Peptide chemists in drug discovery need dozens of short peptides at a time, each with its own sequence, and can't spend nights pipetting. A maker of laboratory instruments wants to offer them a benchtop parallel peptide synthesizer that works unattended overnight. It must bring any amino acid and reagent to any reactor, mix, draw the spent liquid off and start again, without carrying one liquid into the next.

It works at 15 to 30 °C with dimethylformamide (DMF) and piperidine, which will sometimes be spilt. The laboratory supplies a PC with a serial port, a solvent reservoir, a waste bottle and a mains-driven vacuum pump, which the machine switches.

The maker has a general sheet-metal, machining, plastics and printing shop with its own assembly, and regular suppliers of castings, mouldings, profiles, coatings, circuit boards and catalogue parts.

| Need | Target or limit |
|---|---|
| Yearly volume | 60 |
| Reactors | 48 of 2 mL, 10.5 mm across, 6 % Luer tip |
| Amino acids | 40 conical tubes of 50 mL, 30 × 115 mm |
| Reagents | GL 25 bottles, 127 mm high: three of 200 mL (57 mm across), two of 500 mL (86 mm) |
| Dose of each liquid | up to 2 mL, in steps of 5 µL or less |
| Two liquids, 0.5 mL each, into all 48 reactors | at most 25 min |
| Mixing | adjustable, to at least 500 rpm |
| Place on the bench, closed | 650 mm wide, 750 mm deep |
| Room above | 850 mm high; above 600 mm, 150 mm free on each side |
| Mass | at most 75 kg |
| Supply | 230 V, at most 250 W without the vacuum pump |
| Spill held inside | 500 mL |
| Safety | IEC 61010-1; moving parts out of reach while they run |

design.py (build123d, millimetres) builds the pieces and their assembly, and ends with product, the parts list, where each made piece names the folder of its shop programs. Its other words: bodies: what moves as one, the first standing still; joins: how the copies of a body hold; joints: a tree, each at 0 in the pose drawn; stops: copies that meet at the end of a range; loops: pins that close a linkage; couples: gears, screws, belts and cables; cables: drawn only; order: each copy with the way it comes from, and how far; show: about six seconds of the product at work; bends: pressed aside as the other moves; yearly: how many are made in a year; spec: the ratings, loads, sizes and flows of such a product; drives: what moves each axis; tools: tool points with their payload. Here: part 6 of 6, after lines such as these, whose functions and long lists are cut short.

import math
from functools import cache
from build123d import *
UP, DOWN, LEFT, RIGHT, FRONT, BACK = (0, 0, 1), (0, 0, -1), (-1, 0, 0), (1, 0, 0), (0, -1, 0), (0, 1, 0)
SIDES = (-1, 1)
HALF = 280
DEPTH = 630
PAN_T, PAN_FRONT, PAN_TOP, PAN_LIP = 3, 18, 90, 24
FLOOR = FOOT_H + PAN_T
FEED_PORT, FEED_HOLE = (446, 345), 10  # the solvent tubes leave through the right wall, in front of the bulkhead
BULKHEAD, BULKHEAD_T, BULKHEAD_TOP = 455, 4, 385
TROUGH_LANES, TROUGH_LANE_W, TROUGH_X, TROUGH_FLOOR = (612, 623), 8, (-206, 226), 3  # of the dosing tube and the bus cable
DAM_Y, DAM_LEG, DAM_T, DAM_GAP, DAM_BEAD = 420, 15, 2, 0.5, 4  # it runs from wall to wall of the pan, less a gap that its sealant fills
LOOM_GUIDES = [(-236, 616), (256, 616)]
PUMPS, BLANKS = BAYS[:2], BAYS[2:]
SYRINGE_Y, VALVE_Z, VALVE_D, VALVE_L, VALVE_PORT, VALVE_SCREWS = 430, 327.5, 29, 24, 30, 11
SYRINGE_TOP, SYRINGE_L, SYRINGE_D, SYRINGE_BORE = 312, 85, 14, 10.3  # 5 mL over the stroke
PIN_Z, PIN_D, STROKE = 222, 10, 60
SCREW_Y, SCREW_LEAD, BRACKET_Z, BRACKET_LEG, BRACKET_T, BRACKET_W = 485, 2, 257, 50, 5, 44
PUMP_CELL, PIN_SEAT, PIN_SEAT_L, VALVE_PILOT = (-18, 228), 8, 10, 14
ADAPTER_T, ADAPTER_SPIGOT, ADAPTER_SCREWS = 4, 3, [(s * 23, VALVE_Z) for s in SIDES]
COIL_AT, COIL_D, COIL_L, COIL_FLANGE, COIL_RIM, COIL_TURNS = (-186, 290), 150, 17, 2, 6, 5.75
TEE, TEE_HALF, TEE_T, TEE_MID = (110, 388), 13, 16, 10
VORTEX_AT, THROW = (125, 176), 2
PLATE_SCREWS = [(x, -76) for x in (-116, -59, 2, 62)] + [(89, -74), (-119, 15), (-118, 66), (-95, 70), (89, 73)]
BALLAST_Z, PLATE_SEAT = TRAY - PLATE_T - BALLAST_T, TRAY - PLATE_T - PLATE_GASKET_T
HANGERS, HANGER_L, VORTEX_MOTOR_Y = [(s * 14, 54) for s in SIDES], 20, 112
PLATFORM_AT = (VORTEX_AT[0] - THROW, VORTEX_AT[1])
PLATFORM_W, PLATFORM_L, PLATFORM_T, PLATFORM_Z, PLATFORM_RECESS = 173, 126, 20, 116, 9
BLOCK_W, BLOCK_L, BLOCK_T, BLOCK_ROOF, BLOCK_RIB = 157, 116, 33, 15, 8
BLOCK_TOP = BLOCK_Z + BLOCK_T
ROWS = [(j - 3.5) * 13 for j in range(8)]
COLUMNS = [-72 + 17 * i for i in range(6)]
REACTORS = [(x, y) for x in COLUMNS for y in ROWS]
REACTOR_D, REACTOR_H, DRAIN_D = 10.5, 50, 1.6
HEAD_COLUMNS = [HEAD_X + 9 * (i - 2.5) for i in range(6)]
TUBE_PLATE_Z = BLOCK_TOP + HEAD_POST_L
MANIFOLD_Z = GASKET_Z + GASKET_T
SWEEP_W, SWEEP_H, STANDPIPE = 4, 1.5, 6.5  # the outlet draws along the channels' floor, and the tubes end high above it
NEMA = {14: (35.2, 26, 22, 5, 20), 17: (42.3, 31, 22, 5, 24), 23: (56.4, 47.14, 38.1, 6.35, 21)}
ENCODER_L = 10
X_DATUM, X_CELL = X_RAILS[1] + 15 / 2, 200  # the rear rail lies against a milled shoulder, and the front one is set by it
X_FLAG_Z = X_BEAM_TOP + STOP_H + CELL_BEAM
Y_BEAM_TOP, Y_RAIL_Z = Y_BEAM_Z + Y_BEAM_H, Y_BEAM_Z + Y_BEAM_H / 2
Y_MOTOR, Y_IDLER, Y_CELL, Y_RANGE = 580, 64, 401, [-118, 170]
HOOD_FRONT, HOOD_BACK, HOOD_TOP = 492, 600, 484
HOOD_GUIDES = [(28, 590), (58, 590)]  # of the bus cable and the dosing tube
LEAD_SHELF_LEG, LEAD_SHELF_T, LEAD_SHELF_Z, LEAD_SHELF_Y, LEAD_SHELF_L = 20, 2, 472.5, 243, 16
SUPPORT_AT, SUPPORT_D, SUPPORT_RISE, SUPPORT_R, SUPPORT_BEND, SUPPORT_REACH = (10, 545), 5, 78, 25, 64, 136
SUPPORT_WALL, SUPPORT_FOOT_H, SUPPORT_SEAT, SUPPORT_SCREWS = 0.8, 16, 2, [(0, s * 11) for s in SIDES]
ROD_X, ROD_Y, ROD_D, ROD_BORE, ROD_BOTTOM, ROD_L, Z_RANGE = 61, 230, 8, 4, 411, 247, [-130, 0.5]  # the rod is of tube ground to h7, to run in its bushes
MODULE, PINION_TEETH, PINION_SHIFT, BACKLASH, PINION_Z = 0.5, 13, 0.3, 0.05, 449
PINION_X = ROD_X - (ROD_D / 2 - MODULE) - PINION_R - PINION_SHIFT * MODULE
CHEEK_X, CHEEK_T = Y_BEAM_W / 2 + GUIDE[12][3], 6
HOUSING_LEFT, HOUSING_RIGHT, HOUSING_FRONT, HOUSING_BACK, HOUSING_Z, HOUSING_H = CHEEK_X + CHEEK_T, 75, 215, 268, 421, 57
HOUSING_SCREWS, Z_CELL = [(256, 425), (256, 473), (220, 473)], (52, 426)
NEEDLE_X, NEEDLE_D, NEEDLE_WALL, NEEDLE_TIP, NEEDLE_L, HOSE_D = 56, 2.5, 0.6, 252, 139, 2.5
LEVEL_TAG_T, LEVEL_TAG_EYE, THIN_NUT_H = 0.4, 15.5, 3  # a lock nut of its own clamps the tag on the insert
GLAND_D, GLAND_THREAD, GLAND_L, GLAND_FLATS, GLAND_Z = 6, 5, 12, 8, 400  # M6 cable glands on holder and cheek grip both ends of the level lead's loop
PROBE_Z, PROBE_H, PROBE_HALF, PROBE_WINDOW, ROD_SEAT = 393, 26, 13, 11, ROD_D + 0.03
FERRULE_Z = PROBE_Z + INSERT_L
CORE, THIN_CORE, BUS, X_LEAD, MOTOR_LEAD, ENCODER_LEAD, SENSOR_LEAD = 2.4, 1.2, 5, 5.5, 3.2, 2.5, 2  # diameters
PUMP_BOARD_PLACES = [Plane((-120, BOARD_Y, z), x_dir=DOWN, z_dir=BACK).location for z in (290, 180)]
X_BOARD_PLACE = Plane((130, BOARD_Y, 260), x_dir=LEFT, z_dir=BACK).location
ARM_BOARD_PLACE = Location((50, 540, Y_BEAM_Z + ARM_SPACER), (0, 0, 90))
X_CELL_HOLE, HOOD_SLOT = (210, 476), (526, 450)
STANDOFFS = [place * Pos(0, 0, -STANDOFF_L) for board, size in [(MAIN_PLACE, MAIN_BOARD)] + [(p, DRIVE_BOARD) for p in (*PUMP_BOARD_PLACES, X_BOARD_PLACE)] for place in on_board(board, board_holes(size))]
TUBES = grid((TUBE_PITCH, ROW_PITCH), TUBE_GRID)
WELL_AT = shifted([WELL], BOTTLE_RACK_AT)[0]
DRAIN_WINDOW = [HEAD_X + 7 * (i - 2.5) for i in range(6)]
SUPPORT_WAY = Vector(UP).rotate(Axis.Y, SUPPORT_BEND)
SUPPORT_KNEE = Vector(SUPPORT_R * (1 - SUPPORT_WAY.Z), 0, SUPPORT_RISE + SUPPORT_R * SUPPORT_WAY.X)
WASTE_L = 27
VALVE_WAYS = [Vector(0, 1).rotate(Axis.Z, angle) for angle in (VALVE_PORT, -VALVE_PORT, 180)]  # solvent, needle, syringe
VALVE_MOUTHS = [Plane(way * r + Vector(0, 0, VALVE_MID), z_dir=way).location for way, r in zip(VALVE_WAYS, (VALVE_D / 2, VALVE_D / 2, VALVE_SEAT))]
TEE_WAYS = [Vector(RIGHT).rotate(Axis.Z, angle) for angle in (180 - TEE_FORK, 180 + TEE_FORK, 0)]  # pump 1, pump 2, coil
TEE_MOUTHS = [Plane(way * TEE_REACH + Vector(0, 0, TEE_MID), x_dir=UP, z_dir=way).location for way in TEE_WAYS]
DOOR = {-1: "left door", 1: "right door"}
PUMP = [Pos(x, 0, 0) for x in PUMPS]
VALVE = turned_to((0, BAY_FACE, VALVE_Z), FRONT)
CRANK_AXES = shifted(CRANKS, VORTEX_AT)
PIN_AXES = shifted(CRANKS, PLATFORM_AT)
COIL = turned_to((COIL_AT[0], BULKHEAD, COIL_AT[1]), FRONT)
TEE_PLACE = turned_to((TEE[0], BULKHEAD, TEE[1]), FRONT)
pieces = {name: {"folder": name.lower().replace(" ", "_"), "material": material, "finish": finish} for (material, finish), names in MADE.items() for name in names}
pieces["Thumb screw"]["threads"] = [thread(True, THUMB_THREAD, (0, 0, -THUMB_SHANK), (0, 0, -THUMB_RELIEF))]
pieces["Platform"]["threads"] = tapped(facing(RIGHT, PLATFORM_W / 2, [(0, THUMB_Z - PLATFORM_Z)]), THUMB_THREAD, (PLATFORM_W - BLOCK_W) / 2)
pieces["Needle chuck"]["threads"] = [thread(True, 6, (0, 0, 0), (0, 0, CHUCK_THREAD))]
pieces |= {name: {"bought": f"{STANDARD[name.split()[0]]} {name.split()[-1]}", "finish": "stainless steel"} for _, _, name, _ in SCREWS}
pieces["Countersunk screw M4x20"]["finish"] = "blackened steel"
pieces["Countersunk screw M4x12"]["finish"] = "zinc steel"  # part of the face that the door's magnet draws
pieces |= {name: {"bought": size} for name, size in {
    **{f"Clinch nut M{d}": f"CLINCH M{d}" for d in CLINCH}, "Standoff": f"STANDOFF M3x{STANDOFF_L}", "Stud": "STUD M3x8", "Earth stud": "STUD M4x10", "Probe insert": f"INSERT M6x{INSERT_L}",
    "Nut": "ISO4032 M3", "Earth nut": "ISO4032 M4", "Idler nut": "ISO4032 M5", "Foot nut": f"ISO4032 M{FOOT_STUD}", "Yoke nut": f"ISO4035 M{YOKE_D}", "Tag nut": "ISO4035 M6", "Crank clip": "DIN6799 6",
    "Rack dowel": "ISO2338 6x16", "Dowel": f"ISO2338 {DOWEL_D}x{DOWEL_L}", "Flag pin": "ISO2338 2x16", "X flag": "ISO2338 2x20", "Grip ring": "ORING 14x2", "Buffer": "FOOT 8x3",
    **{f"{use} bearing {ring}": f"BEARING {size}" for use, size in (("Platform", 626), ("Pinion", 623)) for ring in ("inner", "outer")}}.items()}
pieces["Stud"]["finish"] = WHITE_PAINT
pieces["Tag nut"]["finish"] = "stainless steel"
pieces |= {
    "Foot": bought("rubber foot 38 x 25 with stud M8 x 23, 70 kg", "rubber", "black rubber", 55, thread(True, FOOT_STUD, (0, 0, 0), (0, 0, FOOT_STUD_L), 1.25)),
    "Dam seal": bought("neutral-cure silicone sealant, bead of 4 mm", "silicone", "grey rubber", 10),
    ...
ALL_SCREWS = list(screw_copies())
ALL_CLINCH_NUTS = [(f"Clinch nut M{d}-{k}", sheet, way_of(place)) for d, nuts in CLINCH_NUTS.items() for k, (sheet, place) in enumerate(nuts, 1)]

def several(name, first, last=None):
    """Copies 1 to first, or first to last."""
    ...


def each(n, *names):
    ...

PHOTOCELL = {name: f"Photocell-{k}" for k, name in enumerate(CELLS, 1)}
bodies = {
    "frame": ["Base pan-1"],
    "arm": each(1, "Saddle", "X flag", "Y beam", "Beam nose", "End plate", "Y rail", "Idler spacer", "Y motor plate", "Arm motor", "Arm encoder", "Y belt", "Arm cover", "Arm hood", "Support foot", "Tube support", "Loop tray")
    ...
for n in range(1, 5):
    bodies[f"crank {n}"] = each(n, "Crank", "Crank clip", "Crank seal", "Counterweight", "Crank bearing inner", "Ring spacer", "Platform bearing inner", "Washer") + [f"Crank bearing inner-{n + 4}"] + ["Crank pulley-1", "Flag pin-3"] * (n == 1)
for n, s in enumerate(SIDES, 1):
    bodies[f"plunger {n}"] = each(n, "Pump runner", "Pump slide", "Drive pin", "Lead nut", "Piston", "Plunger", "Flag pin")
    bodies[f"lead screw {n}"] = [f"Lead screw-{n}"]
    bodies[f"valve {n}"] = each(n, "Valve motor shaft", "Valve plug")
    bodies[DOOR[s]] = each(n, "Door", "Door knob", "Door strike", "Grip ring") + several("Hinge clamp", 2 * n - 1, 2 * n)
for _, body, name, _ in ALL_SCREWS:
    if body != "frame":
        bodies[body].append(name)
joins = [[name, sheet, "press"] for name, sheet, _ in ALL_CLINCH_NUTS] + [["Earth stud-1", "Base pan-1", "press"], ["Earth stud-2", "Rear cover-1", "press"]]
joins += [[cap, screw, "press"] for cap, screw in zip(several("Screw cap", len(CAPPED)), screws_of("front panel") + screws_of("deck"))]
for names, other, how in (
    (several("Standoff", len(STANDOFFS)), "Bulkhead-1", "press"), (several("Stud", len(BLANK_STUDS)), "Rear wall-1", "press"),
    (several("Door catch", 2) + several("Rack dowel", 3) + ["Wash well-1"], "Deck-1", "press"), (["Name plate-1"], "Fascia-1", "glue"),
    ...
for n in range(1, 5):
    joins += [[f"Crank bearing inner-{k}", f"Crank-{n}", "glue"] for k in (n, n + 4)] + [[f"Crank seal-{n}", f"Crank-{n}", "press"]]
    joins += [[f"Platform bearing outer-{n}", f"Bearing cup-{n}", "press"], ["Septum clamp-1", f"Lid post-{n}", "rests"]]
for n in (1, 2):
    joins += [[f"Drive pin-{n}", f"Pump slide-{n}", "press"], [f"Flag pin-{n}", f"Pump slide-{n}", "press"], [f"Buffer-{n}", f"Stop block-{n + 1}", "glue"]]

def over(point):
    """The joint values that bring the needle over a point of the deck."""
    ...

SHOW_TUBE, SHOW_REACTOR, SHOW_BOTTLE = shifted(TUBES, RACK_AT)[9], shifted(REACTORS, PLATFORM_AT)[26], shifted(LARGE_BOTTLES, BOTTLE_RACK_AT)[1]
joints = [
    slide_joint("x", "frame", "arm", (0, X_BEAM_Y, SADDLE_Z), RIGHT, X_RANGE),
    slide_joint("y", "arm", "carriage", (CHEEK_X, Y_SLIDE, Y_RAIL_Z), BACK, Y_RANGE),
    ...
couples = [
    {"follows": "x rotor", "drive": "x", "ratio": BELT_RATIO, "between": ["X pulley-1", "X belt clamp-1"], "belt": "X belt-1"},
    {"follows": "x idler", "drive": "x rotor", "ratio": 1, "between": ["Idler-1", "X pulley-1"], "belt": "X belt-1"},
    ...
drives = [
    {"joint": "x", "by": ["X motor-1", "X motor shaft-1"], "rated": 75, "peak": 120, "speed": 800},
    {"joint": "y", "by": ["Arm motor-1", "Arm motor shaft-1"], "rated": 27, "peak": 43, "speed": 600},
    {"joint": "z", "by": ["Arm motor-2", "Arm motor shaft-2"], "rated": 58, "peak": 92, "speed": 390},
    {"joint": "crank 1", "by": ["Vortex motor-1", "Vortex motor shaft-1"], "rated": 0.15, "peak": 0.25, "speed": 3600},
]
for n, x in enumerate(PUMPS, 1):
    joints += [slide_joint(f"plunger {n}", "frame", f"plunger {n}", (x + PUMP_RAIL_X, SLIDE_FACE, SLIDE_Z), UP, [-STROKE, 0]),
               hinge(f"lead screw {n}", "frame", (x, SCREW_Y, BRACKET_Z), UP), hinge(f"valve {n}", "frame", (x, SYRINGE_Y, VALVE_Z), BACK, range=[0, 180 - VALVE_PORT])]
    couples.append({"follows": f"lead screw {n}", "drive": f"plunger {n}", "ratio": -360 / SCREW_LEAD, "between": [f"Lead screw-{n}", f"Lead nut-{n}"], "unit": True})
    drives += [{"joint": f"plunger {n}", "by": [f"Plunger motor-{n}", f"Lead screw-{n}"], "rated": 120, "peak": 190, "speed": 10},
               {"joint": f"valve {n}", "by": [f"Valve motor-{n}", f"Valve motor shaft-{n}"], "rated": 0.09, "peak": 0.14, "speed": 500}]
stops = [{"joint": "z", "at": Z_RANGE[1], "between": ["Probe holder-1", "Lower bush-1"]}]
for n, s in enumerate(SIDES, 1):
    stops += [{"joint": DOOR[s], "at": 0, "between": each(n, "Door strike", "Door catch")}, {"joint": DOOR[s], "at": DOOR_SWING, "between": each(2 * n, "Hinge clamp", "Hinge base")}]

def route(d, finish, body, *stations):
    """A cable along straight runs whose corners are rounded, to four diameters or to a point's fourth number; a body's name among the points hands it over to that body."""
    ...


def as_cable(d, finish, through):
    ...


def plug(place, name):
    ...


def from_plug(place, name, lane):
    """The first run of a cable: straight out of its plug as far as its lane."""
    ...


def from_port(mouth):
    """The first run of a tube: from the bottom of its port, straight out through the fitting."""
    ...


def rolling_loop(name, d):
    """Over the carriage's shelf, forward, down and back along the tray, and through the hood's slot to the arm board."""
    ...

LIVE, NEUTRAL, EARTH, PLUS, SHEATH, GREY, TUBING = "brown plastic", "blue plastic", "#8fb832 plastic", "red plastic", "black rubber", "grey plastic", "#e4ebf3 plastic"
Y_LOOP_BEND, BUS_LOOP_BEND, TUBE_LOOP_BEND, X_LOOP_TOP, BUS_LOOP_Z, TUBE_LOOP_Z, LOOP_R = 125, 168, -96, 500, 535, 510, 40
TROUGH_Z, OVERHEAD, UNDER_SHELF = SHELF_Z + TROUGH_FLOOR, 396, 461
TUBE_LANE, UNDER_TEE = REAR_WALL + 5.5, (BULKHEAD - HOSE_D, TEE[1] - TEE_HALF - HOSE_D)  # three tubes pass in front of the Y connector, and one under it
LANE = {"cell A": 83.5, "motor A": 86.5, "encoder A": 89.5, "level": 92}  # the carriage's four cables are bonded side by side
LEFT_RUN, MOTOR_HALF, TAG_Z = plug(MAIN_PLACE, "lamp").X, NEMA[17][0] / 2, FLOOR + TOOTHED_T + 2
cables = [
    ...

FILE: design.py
    route(SENSOR_LEAD, GREY, "frame", *from_plug(X_BOARD_PLACE, "cell A", X_CELL_HOLE[1]), (X_CELL_HOLE[0], X_CELL_HOLE[1], plug(X_BOARD_PLACE, "cell A").Z), (*X_CELL_HOLE, X_FLAG_Z - 5.5, 5), (X_CELL + 3.2, X_CELL_HOLE[1], X_FLAG_Z - 5.5)),  # under the flag's way
    route(MOTOR_LEAD, SHEATH, "frame", *from_plug(X_BOARD_PLACE, "motor B", 495), (70, 495, 250), (70, 495, 78), (70, 350, 78), (VORTEX_AT[0], 350, 83), (VORTEX_AT[0], VORTEX_AT[1] + VORTEX_MOTOR_Y + MOTOR_HALF, 83)),
    route(SENSOR_LEAD, GREY, "frame", *from_plug(X_BOARD_PLACE, "cell B", 488), (89, 488, BALLAST_Z - 5), (89, CRANK_AXES[0][1] + 3.2, BALLAST_Z - 5)),

    route(MOTOR_LEAD, SHEATH, "arm", *from_plug(ARM_BOARD_PLACE, "motor B", 446), (40, 593, 446), (40, 593, Y_BEAM_TOP - 35), (MOTOR_HALF, 593, Y_BEAM_TOP - 35)),
    route(ENCODER_LEAD, GREY, "arm", *from_plug(ARM_BOARD_PLACE, "encoder B", 453), (50, 594, 453), (50, 594, Y_BEAM_TOP - 45), (12.2, 594, Y_BEAM_TOP - 45)),
    route(SENSOR_LEAD, GREY, "arm", *from_plug(ARM_BOARD_PLACE, "cell B", 459), (20, 500, 459), (20, 455, 459), (4, 425, 459), (4, Y_CELL + 3.2, 459)),
    route(SENSOR_LEAD, GREY, "carriage", (Z_CELL[0] + 4, HOUSING_FRONT - 5, Z_CELL[1] + 3.2), (Z_CELL[0] + 4, HOUSING_FRONT - 5, UNDER_SHELF), (81, HOUSING_FRONT - 5, UNDER_SHELF), (81, 280, UNDER_SHELF),
          (LANE["cell A"], 280, LEAD_SHELF_Z + SENSOR_LEAD / 2), *rolling_loop("cell A", SENSOR_LEAD)),
    route(MOTOR_LEAD, SHEATH, "carriage", (PINION_X + MOTOR_HALF, HOUSING_BACK + 35, PINION_Z), (LANE["motor A"], HOUSING_BACK + 35, PINION_Z),
          (LANE["motor A"], HOUSING_BACK + 35, LEAD_SHELF_Z + MOTOR_LEAD / 2), *rolling_loop("motor A", MOTOR_LEAD)),
    route(ENCODER_LEAD, GREY, "carriage", (PINION_X + 15, HOUSING_BACK + 45, PINION_Z), (LANE["encoder A"], HOUSING_BACK + 45, PINION_Z),
          (LANE["encoder A"], HOUSING_BACK + 45, LEAD_SHELF_Z + ENCODER_LEAD / 2), *rolling_loop("encoder A", ENCODER_LEAD)),
]


def free_loop(stations):
    """Points of a loop that hangs free, each with the direction from the one before to the one after."""
    points = [Vector(p) for _, p in stations]
    return [(body, b, (c - a).normalized()) for (body, _), a, b, c in zip(stations[1:], points, points[1:], points[2:])]


def spliced(first, loop, last):
    """One cable from two routed ends and a free loop between them."""
    ends = [first["through"][-1][:2], *loop, last["through"][0][:2]]
    return first | {"through": first["through"] + as_cable(0, "", free_loop(ends))["through"] + last["through"]}


# The liquid sensor's lead is a springy coaxial cable in an FEP jacket, with its screen at 0 V, so what it brushes against isn't sensed.
# Both glands hold it level, and its loop is as long as a half circle on the stroke: it stands out sideways, and at full stroke its lowest point is the holder's gland
LEVEL_LOOP = [("carriage", (-40, 224, 337), LEFT), ("carriage", (-62, 221, 358), UP), ("carriage", (-32, 218, 383), Vector(RIGHT).rotate(Axis.Y, -15))]
TAG_EYE, GLAND_MOUTH, LEAD_RISER = NEEDLE_X - LEVEL_TAG_EYE, CHEEK_X - GLAND_L, (HOUSING_LEFT + 2.5, HOUSING_FRONT - 2)
level_lead = route(SENSOR_LEAD, SHEATH, "rod", (TAG_EYE, ROD_Y, PROBE_Z - LEVEL_TAG_T), (TAG_EYE, ROD_Y, GLAND_Z), (GLAND_MOUTH - 5, ROD_Y, GLAND_Z), (GLAND_MOUTH - 9, ROD_Y, GLAND_Z - 5))
level_lead["through"] += as_cable(0, "", LEVEL_LOOP)["through"]
level_lead["through"] += route(
    SENSOR_LEAD, SHEATH, "carriage", (GLAND_MOUTH, HOUSING_FRONT, GLAND_Z), (HOUSING_LEFT + 11, HOUSING_FRONT, GLAND_Z), (*LEAD_RISER, HOUSING_Z), (*LEAD_RISER, UNDER_SHELF - 4),
    (86, LEAD_RISER[1], UNDER_SHELF - 4), (86, 280, UNDER_SHELF), (LANE["level"], 280, LEAD_SHELF_Z + SENSOR_LEAD / 2), *rolling_loop("level", SENSOR_LEAD))["through"]
cables.append(level_lead)

for k, (x, board) in enumerate(zip(PUMPS, PUMP_BOARD_PLACES)):
    lane, cell = 520 + 32 * k, (x + PUMP_CELL[0] - 4, BULKHEAD + 6)
    cables += [
        route(MOTOR_LEAD, SHEATH, "frame", *from_plug(board, "motor A", lane), (x, lane, BRACKET_Z + 34), (x, SCREW_Y + MOTOR_HALF, BRACKET_Z + 34)),
        route(MOTOR_LEAD, SHEATH, "frame", *from_plug(board, "motor B", lane + 8), (x - 30, lane + 8, VALVE_Z + 6), (x - 30, BULKHEAD + 32, VALVE_Z + 6), (x - NEMA[14][0] / 2, BULKHEAD + 32, VALVE_Z + 6)),
        route(ENCODER_LEAD, GREY, "frame", *from_plug(board, "encoder B", lane + 16), (x, lane + 16, VALVE_Z), (x, BULKHEAD + ADAPTER_T + 34 + ENCODER_L, VALVE_Z)),
        route(SENSOR_LEAD, GREY, "frame", *from_plug(board, "cell A", lane - 7), (cell[0], lane - 7, 135), (*cell, 135), (*cell, PUMP_CELL[1] - 3.2)),
    ]
    solvent, dosing = [from_port(PUMP[k] * VALVE * mouth) for mouth in VALVE_MOUTHS[:2]]
    run_z, drop_x, port_z = OVERHEAD - 5 * (k + 1), 264 - 4 * k, FEED_PORT[1] + 1.5 - 3 * k
    cables += [
        route(HOSE_D, TUBING, "frame", *solvent, (solvent[1].X - 5, TUBE_LANE, 370), (solvent[1].X - 5, TUBE_LANE, run_z), (drop_x, TUBE_LANE, run_z), (drop_x, FEED_PORT[0], port_z), (HALF + 2, FEED_PORT[0], port_z)),
        route(HOSE_D, TUBING, "frame", *dosing, (dosing[1].X + 12, BULKHEAD - TEE_MID, 374), *from_port(TEE_PLACE * TEE_MOUTHS[k])[::-1]),
    ]

# No wet line enters the electrics' bay. The dosing tube: tee, holding coil, over the bulkhead and the X beam, rolling loop, tube support, free loop, hollow rod, needle
COIL_WAY = [("frame", (COIL * Location((0, 0, HOSE_D * (0.52 + angle / 360)), (0, 0, angle)) * Pos(0, (COIL_D + HOSE_D) / 2)).position, Vector(LEFT).rotate(Axis.Y, -angle))
            for angle in range(0, round(360 * COIL_TURNS) + 1, 30)]
(_, COIL_IN, _), (_, COIL_OUT, _) = COIL_WAY[0], COIL_WAY[-1]
SUPPORT_START = Vector(*SUPPORT_AT, HOOD_TOP + SUPPORT_SEAT)
SUPPORT_TIP = SUPPORT_START + SUPPORT_KNEE + SUPPORT_WAY * SUPPORT_REACH
DOSING_LOOP = [("arm", p) for p in ((199, 560, 647), (233, 560, 649), (251, 500, 660), (244, 420, 678), (213, 340, 703))] + [("rod", p) for p in ((171, 270, 711), (130, 215, 710), (91, 195, 701), (67, 205, 683))]
supply_side = route(HOSE_D, TUBING, "frame", *from_port(TEE_PLACE * TEE_MOUTHS[2]), (TEE[0] + 75, BULKHEAD - TEE_MID, OVERHEAD + 4, 12), (TEE[0] + 75, *UNDER_TEE, 12),
                    (COIL_IN.X + 90, *UNDER_TEE), COIL_IN + Vector(30, 0, 0), COIL_IN)
supply_side["through"] += as_cable(0, "", COIL_WAY[1:-1])["through"]
supply_side["through"] += route(
    HOSE_D, TUBING, "frame", COIL_OUT, (COIL_OUT.X, COIL_OUT.Y, OVERHEAD), (-60, TUBE_LANE, OVERHEAD), (270, TUBE_LANE, OVERHEAD), (270, 580, OVERHEAD), (*LOOM_GUIDES[1], OVERHEAD), (*LOOM_GUIDES[1], X_LOOP_TOP - 8),
    (225, TROUGH_LANES[0], X_LOOP_TOP - 8), (190, TROUGH_LANES[0], TROUGH_Z + HOSE_D / 2), (TUBE_LOOP_BEND, TROUGH_LANES[0], TROUGH_Z + HOSE_D / 2, LOOP_R), (TUBE_LOOP_BEND, TROUGH_LANES[0], TUBE_LOOP_Z, LOOP_R),
    "arm", (30, 604, TUBE_LOOP_Z), (*HOOD_GUIDES[1], TUBE_LOOP_Z), (*HOOD_GUIDES[1], 471), (HOOD_GUIDES[1][0], SUPPORT_AT[1], 476), (*SUPPORT_AT, 476), SUPPORT_START + Vector(0, 0, SUPPORT_RISE))["through"]
supply_side["through"] += as_cable(0, "", [("arm", SUPPORT_START + SUPPORT_KNEE, SUPPORT_WAY), ("arm", SUPPORT_TIP, SUPPORT_WAY)])["through"]
needle_side = route(HOSE_D, TUBING, "rod", (ROD_X, ROD_Y, ROD_BOTTOM + ROD_L), (ROD_X, ROD_Y, ROD_BOTTOM), (NEEDLE_X, ROD_Y, ROD_BOTTOM - 5), (NEEDLE_X, ROD_Y, FERRULE_Z))
cables.append(spliced(supply_side, DOSING_LOOP, needle_side))
cables.append(route(6, TUBING, "frame", (*WELL_AT, PAN_TOP - WASTE_L), (*WELL_AT, 3, 19), (WELL_AT[0], DEPTH, 3)))  # the wash well's hose falls all the way to the bench

# Each reactor drains through a U of its own, which holds the liquid until the suction head pulls it over.
# The tubes are drawn into the block first, and into tube plate and head plate before gasket and manifold go on; the manifold alone comes off to change one
for x, window, column, level in zip(COLUMNS[::-1], DRAIN_WINDOW, HEAD_COLUMNS, [BLOCK_TOP - BLOCK_ROOF - 5.5 - 2 * k for k in range(6)]):
    for y in ROWS:
        stations = [(x, BLOCK_TOP - 9), (x, level), (window, level), (window, BLOCK_TOP + 5), (column, TUBE_PLATE_Z - 6), (column, MANIFOLD_Z + STANDPIPE)]
        cables.append(route(DRAIN_D, "#9fb4dc plastic", "platform", *[(PLATFORM_AT[0] + u, PLATFORM_AT[1] + y, z) for u, z in stations]))


# ---------------------------------------------------------------- order of assembly

def put(names, way=None, travel=40, **more):
    names = [names] if isinstance(names, str) else names
    return [{"put": names, **({"from": list(way), "travel": travel} if way else {}), **more}]


def screw_in(*roles, room=2, **more):
    """One step for each direction that the screws of these roles come from."""
    steps = {}
    for role, _, name, way in ALL_SCREWS:
        if role in roles:
            steps.setdefault(way, []).append(name)
    return [step for way, names in steps.items() for step in put(names, way, max(float(name.split("x")[-1].split("-")[0]) for name in names) + room, **more)]


def screw_rail(role, runners, slid):
    return screw_in(role, room=10) + screw_in(f"{role}, covered", room=10, aside={runner: slid for runner in runners})


def group(name, *steps):
    return [{"group": name, "steps": sum(steps, [])}]


def clinch(sheet, d=4):
    nuts = [(name, way) for name, other, way in ALL_CLINCH_NUTS if other == sheet and name.startswith(f"Clinch nut M{d}")]
    return [step for way in dict.fromkeys(way for _, way in nuts) for step in put([name for name, other in nuts if other == way], way, 5)]


def earth_point(n, way, *tags):
    return put(f"Earth stud-{n}", [-c for c in way], 12) + [step for name in (f"Toothed washer-{n}", *[f"Earth tag-{k}" for k in tags], f"Earth nut-{n}") for step in put(name, way, 10)]


def bearing(use, first, last=None):
    return several(f"{use} bearing inner", first, last or first) + several(f"{use} bearing outer", first, last or first)


def pump_steps(n):
    return group(
        f"pump {n}", put(f"Pump plate-{n}"), put(each(n, "Pump rail", "Pump runner"), BACK), screw_rail(f"pump rail {n}", each(n, "Pump runner"), [0, 0, -STROKE]),
        put(PHOTOCELL[f"pump {n}"], BACK), screw_in(f"pump cell {n}"),
        put(f"Pump bracket-{n}", BACK, 60), screw_in(f"bracket {n}"), put(each(n, "Plunger motor", "Lead screw"), UP, 110), screw_in(f"plunger motor {n}"),
        group(f"slide {n}", put(f"Pump slide-{n}"), put(f"Flag pin-{n}", FRONT, 15), put(f"Lead nut-{n}", UP, 15), screw_in(f"nut {n}")),
        put(f"@slide {n}", DOWN, 150), screw_in(f"slide {n}"), put(f"Drive pin-{n}", FRONT, 45),
        group(f"valve drive {n}", put(each(n, "Valve motor", "Valve motor shaft", "Valve encoder")), put(f"Valve adapter-{n}", FRONT, 25), screw_in(f"valve motor {n}")),
        put(f"@valve drive {n}", BACK), screw_in(f"adapter {n}"),
        group(f"valve {n}", put(each(n, "Valve body", "Valve plug")), *[put(f"Tube fitting-{2 * n - 1 + k}", (way.X, 0, way.Y), 10) for k, way in enumerate(VALVE_WAYS[:2])],
              put(each(n, "Syringe collar", "Syringe barrel", "Syringe foot", "Syringe ring", "Piston", "Plunger"), DOWN, 10)),
        put(f"@valve {n}", FRONT), screw_in(f"valve {n}"), screw_in(f"plunger {n}"))


def door_steps(n, s):
    return group(DOOR[s], put(f"Door-{n}"), put(several("Hinge clamp", 2 * n - 1, 2 * n) + several("Hinge base", 2 * n - 1, 2 * n), (s, 0, 0), 45), screw_in(f"hinge clamps {s}"),
                 put(f"Door knob-{n}", FRONT), put(f"Door strike-{n}", BACK), screw_in(f"knob {s}"), put(f"Grip ring-{n}", FRONT, 10)) + put(f"@{DOOR[s]}", FRONT, 50)


order = sum([
    put("Base pan-1"), put("Floor dam-1", UP, 70, turn={"at": [0, DAM_Y, FLOOR], "axis": list(UP), "angle": 28}), put("Dam seal-1", in_place="poured"),
    clinch("Base pan-1"), put(several("Clinch nut M5", 3), BACK, 5),
    *[put(several("Clinch nut M5", 5 + s, 6 + s), path=[[0, 0, -5], [-30 * s, 0, 0], [0, 0, 20]]) for s in SIDES],
    earth_point(1, UP, 1, 2), put(several("Foot", 4), DOWN, 25), put(several("Foot nut", 4), UP, 22), put("Grommet-1", DOWN, 10),
    put(each(1, "Power supply", "Vacuum pump relay"), UP, 80), put(each(1, "Mains inlet", "Vacuum pump outlet", "Serial socket"), BACK), screw_in("supply", "relay", "sockets"),
    put(several("Jack post", 2), BACK, 10), put(several("Jack nut", 2), FRONT, 6),
    group("front panel", put("Front panel-1"), put(each(1, "Lamp", "Lamp lens"), FRONT), put("Lamp nut-1", BACK, 25), put(each(1, "Potentiometer", "Potentiometer shaft"), BACK),
          put("Dial scale-1", FRONT, 20), put("Potentiometer nut-1", FRONT, 20), put("Dial knob-1", FRONT, 20), screw_in("dial")),
    put("@front panel", FRONT), screw_in("front panel"), put(several("Screw cap", 3), FRONT, 5),

    group("vortexer", put("Ballast-1"), put(bearing("Crank", 1, 4), UP, 10), put(several("Crank", 4), UP, 75),
          put(several("Ring spacer", 4), DOWN, 70), put(bearing("Crank", 5, 8), DOWN, 55), put(several("Crank clip", 4), LEFT, 12),
          put(PHOTOCELL["vortex"], DOWN), screw_in("vortex cell"), put(several("Counterweight", 4), DOWN), put("Flag pin-3", DOWN, 20), screw_in(*[f"weight {n}" for n in range(1, 5)]),
          put("Crank pulley-1", DOWN), screw_in("crank pulley"),
          group("vortex drive", put(each(1, "Vortex motor", "Vortex motor shaft")), put("Motor pulley-1", DOWN), screw_in("vortex pulley"), put("Vortex motor plate-1", DOWN), screw_in("vortex motor")),
          put(several("Hanger", 2), DOWN), put("@vortex drive", DOWN, 60), screw_in("hangers"), put("Vortex belt-1", in_place="wound")),
    put(several("Pillar", 3), UP, 80), put("@vortexer", UP, 100), screw_in("pillars"), put("Hatch-1", DOWN, 20), screw_in("hatch"),
    group("deck", put("Deck-1"), put(several("Door catch", 2), FRONT, 20), put("Wash well-1", UP, 30), put("Waste fitting-2", DOWN, 12)), put("@deck", UP, 60), screw_in("deck"), put(several("Screw cap", 4, 7), UP, 5),
    put("Plate gasket-1", UP), put(several("Plate stop", len(PLATE_SCREWS)), UP, 10), put("Vortex plate-1", UP), screw_in("vortex plate"), put(several("Crank seal", 4), UP, 20),

    put("Left wall-1", LEFT), put("Right wall-1", RIGHT), screw_in("pan"), put("Grommet-2", LEFT, 10),
    pump_steps(1), pump_steps(2),
    group("bulkhead", put("Bulkhead-1"), put(several("Standoff", len(STANDOFFS)) + ["Deck seal-1"], FRONT, 15), put(["@pump 1", "@pump 2"], FRONT, 90), put(several("Blank plate", 3) + each(1, "Tube tee", "Coil spool"), FRONT), screw_in("bays", "tee", "spool"),
          *[put(f"Tube fitting-{k}", (way.X, 0, way.Y), 8) for k, way in enumerate(TEE_WAYS, 5)],
          put(each(1, "Main board", "X driver") + several("Drive board", 3), BACK), screw_in("boards", "x driver")),

    put("@bulkhead", UP, 480), screw_in("bulkhead"), put(several("Toothed washer", 3, 4), LEFT, 5), put(several("Toothed washer", 5, 6), RIGHT, 5), screw_in("earthing"),
    group("rear wall", put("Rear wall-1"), clinch("Rear wall-1"), put(several("Stud", 3), FRONT, 10), put("Window blank-1", BACK, 20), put(several("Nut", 3), BACK, 8)),
    put("@rear wall", UP, 450), screw_in("rear wall"), put("Small grommet-1", RIGHT, 10),

    group("x axis", put("X beam-1"), put(several("X rail", 2) + several("X runner", 2), UP), screw_rail("x rails", several("X runner", 2), [-100, 0, 0]),
          put("Stop block-1", UP), put(PHOTOCELL["x"], UP), screw_in("x cell"),
          group("x drive", put(each(1, "X motor", "X motor shaft", "X encoder")), put("X pulley-1", UP), screw_in("x pulley")), put("@x drive", DOWN, 60), screw_in("x motor"),
          put(["Idler-1", "Idler sleeve-1"], UP), put("Idler screw-1", UP, 32), put("Idler nut-1", DOWN, 10), put(several("X belt clamp", 2), UP), put("X belt-1", in_place="threaded"),
          put(several("Nip guard", 2), UP), screw_in("nip guards"),
          group("saddle", put("Saddle-1"), put("X flag-1", RIGHT, 10), put(several("Dowel", 5, 6), UP, 12), put(several("Dowel", 7, 8), DOWN, 12)), put("@saddle", UP), screw_in("saddle", "x clamps")),
    put("@x axis", UP, 260), put(several("Dowel", 2), LEFT, 14), put(several("Dowel", 3, 4), RIGHT, 14), screw_in("x beam"),
    put("Short buffer spacer-1", RIGHT, 20), put("X buffer-1", RIGHT, 20), put("Buffer spacer-1", LEFT, 20), put("X buffer-2", LEFT, 20), screw_in("x buffers"),
    put("Bay roof-1", BACK, 100), screw_in("roof"),
    group("z axis", put("Z housing-1"), put("Upper bush-1", UP, 15), put("Lower bush-1", DOWN, 15), put(bearing("Pinion", 1), FRONT, 12), put("Z rod-1", UP, 80),
          group("z drive", put(each(2, "Arm motor", "Arm motor shaft", "Arm encoder")), put("Pinion-1", FRONT, 15), screw_in("pinion")), put("@z drive", BACK, 60), screw_in("z motor"),
          put(PHOTOCELL["z"], FRONT, 15), screw_in("z cell"), put(each(1, "Yoke screw", "Yoke tip"), RIGHT, 14), put("Yoke nut-1", RIGHT, 8), put("Lead shelf-1", RIGHT, 20), screw_in("lead shelf"),
          group("needle", put("Needle chuck-1"), put("Needle-1", DOWN, 25)),
          group("probe", put("Probe holder-1"), put("Probe insert-1", DOWN, 10), put("Probe insert-2", LEFT, 10), put("Flag pin-4", UP, 10), put("Lead gland-1", LEFT, 8),
                put("Ferrule-1", DOWN, 12), put("@needle", DOWN, 10), put("Level tag-1", DOWN, NEEDLE_L + 5), put("Tag nut-1", DOWN, NEEDLE_L + 5)),
          put("@probe", DOWN), screw_in("probe")),
    group("y axis", put("Y beam-1"), put(each(1, "Y rail", "Y runner"), RIGHT), screw_rail("y rail", ["Y runner-1"], [0, 100, 0]), put(several("Stop block", 2, 3), RIGHT), screw_in("y stops"), put(several("Buffer", 2), RIGHT),
          put("Beam nose-1", FRONT), put("Idler spacer-1", UP), put(["Idler-2", "Idler sleeve-2"], UP), screw_in("y idler"), put("End plate-1", FRONT), screw_in("end plate"), put(PHOTOCELL["y"], UP), screw_in("y cell"),
          group("y drive", put(each(1, "Arm motor", "Arm motor shaft", "Arm encoder")), put("Y motor plate-1", UP), screw_in("y motor"), put("Motor pulley-2", UP), screw_in("y pulley")),
          put("@y drive", UP, 60), screw_in("y motor plate"),
          group("cheek", put("Carriage cheek-1"), put("Y belt clamp-1", LEFT), screw_in("y clamp"), put("Lead gland-2", LEFT, 8)), put("@cheek", RIGHT), screw_in("cheek"), put("Y belt-1", in_place="threaded"),
          put("@z axis", RIGHT, 50), screw_in("z housing")),
    put("@y axis", UP, 320), screw_in("y beam", room=40), put("Arm cover-1", LEFT, 80), screw_in("arm cover"), put(several("Board spacer", 4), UP), put("Drive board-4", UP, 80), screw_in("arm board"),
    group("hood", put("Arm hood-1"), clinch("Arm hood-1", 3), put("Support foot-1", UP), screw_in("support foot"), put("Tube support-1", UP), screw_in("support"), put(several("Loom guide", 3, 4), UP), put("Tube sleeve-2", UP, 20), screw_in("hood guides")),
    put("@hood", UP, 100), screw_in("hood"), put("Loop tray-1", RIGHT, 20), screw_in("loop tray", room=15),

    group("ribbed front", put("Fascia-1"), put("Frame corner-1", LEFT), put("Frame corner-2", RIGHT), screw_in("corners"), put("Name plate-1", FRONT)),
    put("@ribbed front", FRONT, 60), put(several("Side bar", 2), UP, 130), screw_in("frame"),
    group("upper panel", put("Upper panel-1"), clinch("Upper panel-1")), put("@upper panel", UP, 80), screw_in("upper panel"),
    group("rear cover", put("Rear cover-1"), clinch("Rear cover-1"), clinch("Rear cover-1", 3), earth_point(2, FRONT, 3)), put("@rear cover", BACK), screw_in("rear cover"),
    put("Loop trough-1", UP, 20), put(several("Loom guide", 2), UP), put("Tube sleeve-1", UP, 20), screw_in("loom guides"),
    put(several("Guard strip", 2), UP, 70), put(several("Guard block", 2), FRONT), screw_in("guard strips"), put("Guard-1", FRONT, 90), screw_in("guard"),

    put(bearing("Platform", 1, 4), UP, 10), put(several("Washer", 4), UP, 10), screw_in("platform"), put(several("Bearing cup", 4), UP, 10),
    group("platform", put("Platform-1"), put("Dowel-9", UP, 10)), put("@platform", UP, 20),
    put(several("Rack dowel", 3), UP, 15), put("Wash cup-1", UP, 72),
    group("bottle rack", put("Bottle base-1"), put(several("Rack post", 13, 16), UP), put("Bottle plate-1", UP), screw_in("bottle rack"), put(several("Small bottle", 3) + several("Large bottle", 2), UP, 60),
          put(several("Bottle septum", 5), UP, 5), put(several("Bottle cap", 5), UP, 25)),
    put("@bottle rack", path=[[0, 0, 85], [-192, 0, 0], [0, -440, 0]]),
    group("rack", put("Rack base-1"), put(several("Rack post", 6), UP), put("Rack tier-1", UP), put(several("Rack post", 7, 12), UP),
          group("top tier", put("Rack tier-2"), put(several("Lid post", 4), UP), screw_in("lid posts")), put("@top tier", UP), screw_in("rack"), put(several("Conical tube", len(TUBES)), UP, 100),
          group("lid", put("Rack lid-1"), put("Septum mat-1", DOWN), put("Septum clamp-1", DOWN), screw_in("lid")), put("@lid", UP)),
    put("@rack", path=[[0, 0, 10], [0, -430, 0]]),
    group("reactor block", put("Reactor block-1"), put(several("Holder post", 4), UP), screw_in("holder posts"), put("Reactor holder-1", UP), screw_in("holder"),
          group("suction head", put("Tube plate-1"), put(several("Head post", 4), DOWN), screw_in("tube plate"), put("Head plate-1", UP), put(several("Nylon screw", 2), DOWN, 18),
                put("Head gasket-1", UP), put(several("Gasket stop", 4), UP), put("Head liner-1", UP), put("Manifold-1", UP), screw_in("head"),
                put(several("Port plug", 6), FRONT, 12), put("Waste fitting-1", RIGHT, 12)),
          put("@suction head", UP, 60), screw_in("head posts"), put(several("Reactor", len(REACTORS)) + several("Frit", len(REACTORS)), UP, 45)),
    put("@reactor block", path=[[0, 0, 11], [0, -260, 0]]), put("Thumb screw-1", RIGHT, 14),
    *[door_steps(n, s) for n, s in enumerate(SIDES, 1)], screw_in("hinges"),
], [])

SOLVENT_MOUTH, DOSING_MOUTH = [list((PUMP[0] * VALVE * mouth * Pos(0, 0, 8)).position) for mouth in VALVE_MOUTHS[:2]]
TEE_INLET, _, TEE_OUTLET = [list((TEE_PLACE * mouth * Pos(0, 0, 8)).position) for mouth in TEE_MOUTHS]
SYRINGE_MOUTH, DOSE = [PUMPS[0], SYRINGE_Y, SYRINGE_TOP - 4], 6
product = {
    "name": "Parallel peptide synthesizer",
    "yearly": 60,
    "pieces": pieces, "bodies": bodies, "joins": joins, "joints": joints, "couples": couples, "stops": stops, "drives": drives, "cables": cables, "order": order,
    "loops": [{"between": ["platform", f"crank {n}"], "at": [*PIN_AXES[n - 1], PLATFORM_Z + 3], "axis": list(UP)} for n in (2, 3, 4)],
    "tools": [{"on": "Needle-1", "at": [NEEDLE_X, ROD_Y, NEEDLE_TIP], "payload_kg": 0.1}],
    "bends": [[septum, "Needle-1"] for septum in ["Septum mat-1"] + several("Bottle septum", 5)],
    "show": [  # 6 mm of a plunger are 0.5 mL
        {"light": True, "move": over(SHOW_TUBE), "seconds": 0.6},
        {"move": {"z": -70}, "seconds": 0.3}, {"move": {"plunger 1": -DOSE}, "seconds": 0.3}, {"move": {"z": 0}, "seconds": 0.3},  # amino acid, from just under its level
        {"move": over(SHOW_BOTTLE), "seconds": 0.6},
        {"move": {"z": -70}, "seconds": 0.3}, {"move": {"plunger 2": -DOSE}, "seconds": 0.3}, {"move": {"z": 0}, "seconds": 0.3},  # coupling reagent
        {"move": over(SHOW_REACTOR), "seconds": 0.5},
        {"move": {"z": -55}, "seconds": 0.2}, {"move": {"plunger 1": 0, "plunger 2": 0}, "seconds": 0.3}, {"move": {"z": 0}, "seconds": 0.2},  # both into a reactor
        {"move": {**over(WELL_AT), "valve 1": 180 - VALVE_PORT, "valve 2": 180 - VALVE_PORT}, "seconds": 0.5},
        {"move": {"z": Z_RANGE[0], "crank 1": 720, "plunger 1": -STROKE, "plunger 2": -STROKE}, "seconds": 0.8},  # it mixes while the syringes fill with solvent
        {"move": {"valve 1": 0, "valve 2": 0, "crank 1": 1080}, "seconds": 0.3},
        {"move": {"plunger 1": 0, "plunger 2": 0, "crank 1": 1800}, "seconds": 0.7}, {"move": {"z": 0}, "seconds": 0.4},  # the needle is washed in its cup
    ],
    "spec": {"grams": 60000, "size": [565, None, None], "volts": 230, "watts": 250, "flows": [
        {"of": "dimethylformamide", "bar": 1, "in": SOLVENT_MOUTH, "out": SYRINGE_MOUTH, "open": {"valve 1": 180 - VALVE_PORT}, "shut": {"valve 1": 0}, "bore": 1},
        {"of": "dimethylformamide", "bar": 3, "in": SYRINGE_MOUTH, "out": DOSING_MOUTH, "open": {"valve 1": 0}, "shut": {"valve 1": 180 - VALVE_PORT}, "bore": 1},
        {"of": "dimethylformamide", "bar": 3, "in": TEE_INLET, "out": TEE_OUTLET, "bore": 1},
        {"of": "dimethylformamide", "bar": 3, "in": [NEEDLE_X, ROD_Y, FERRULE_Z + 1], "out": [NEEDLE_X, ROD_Y, NEEDLE_TIP + 2], "bore": 1}]},
}
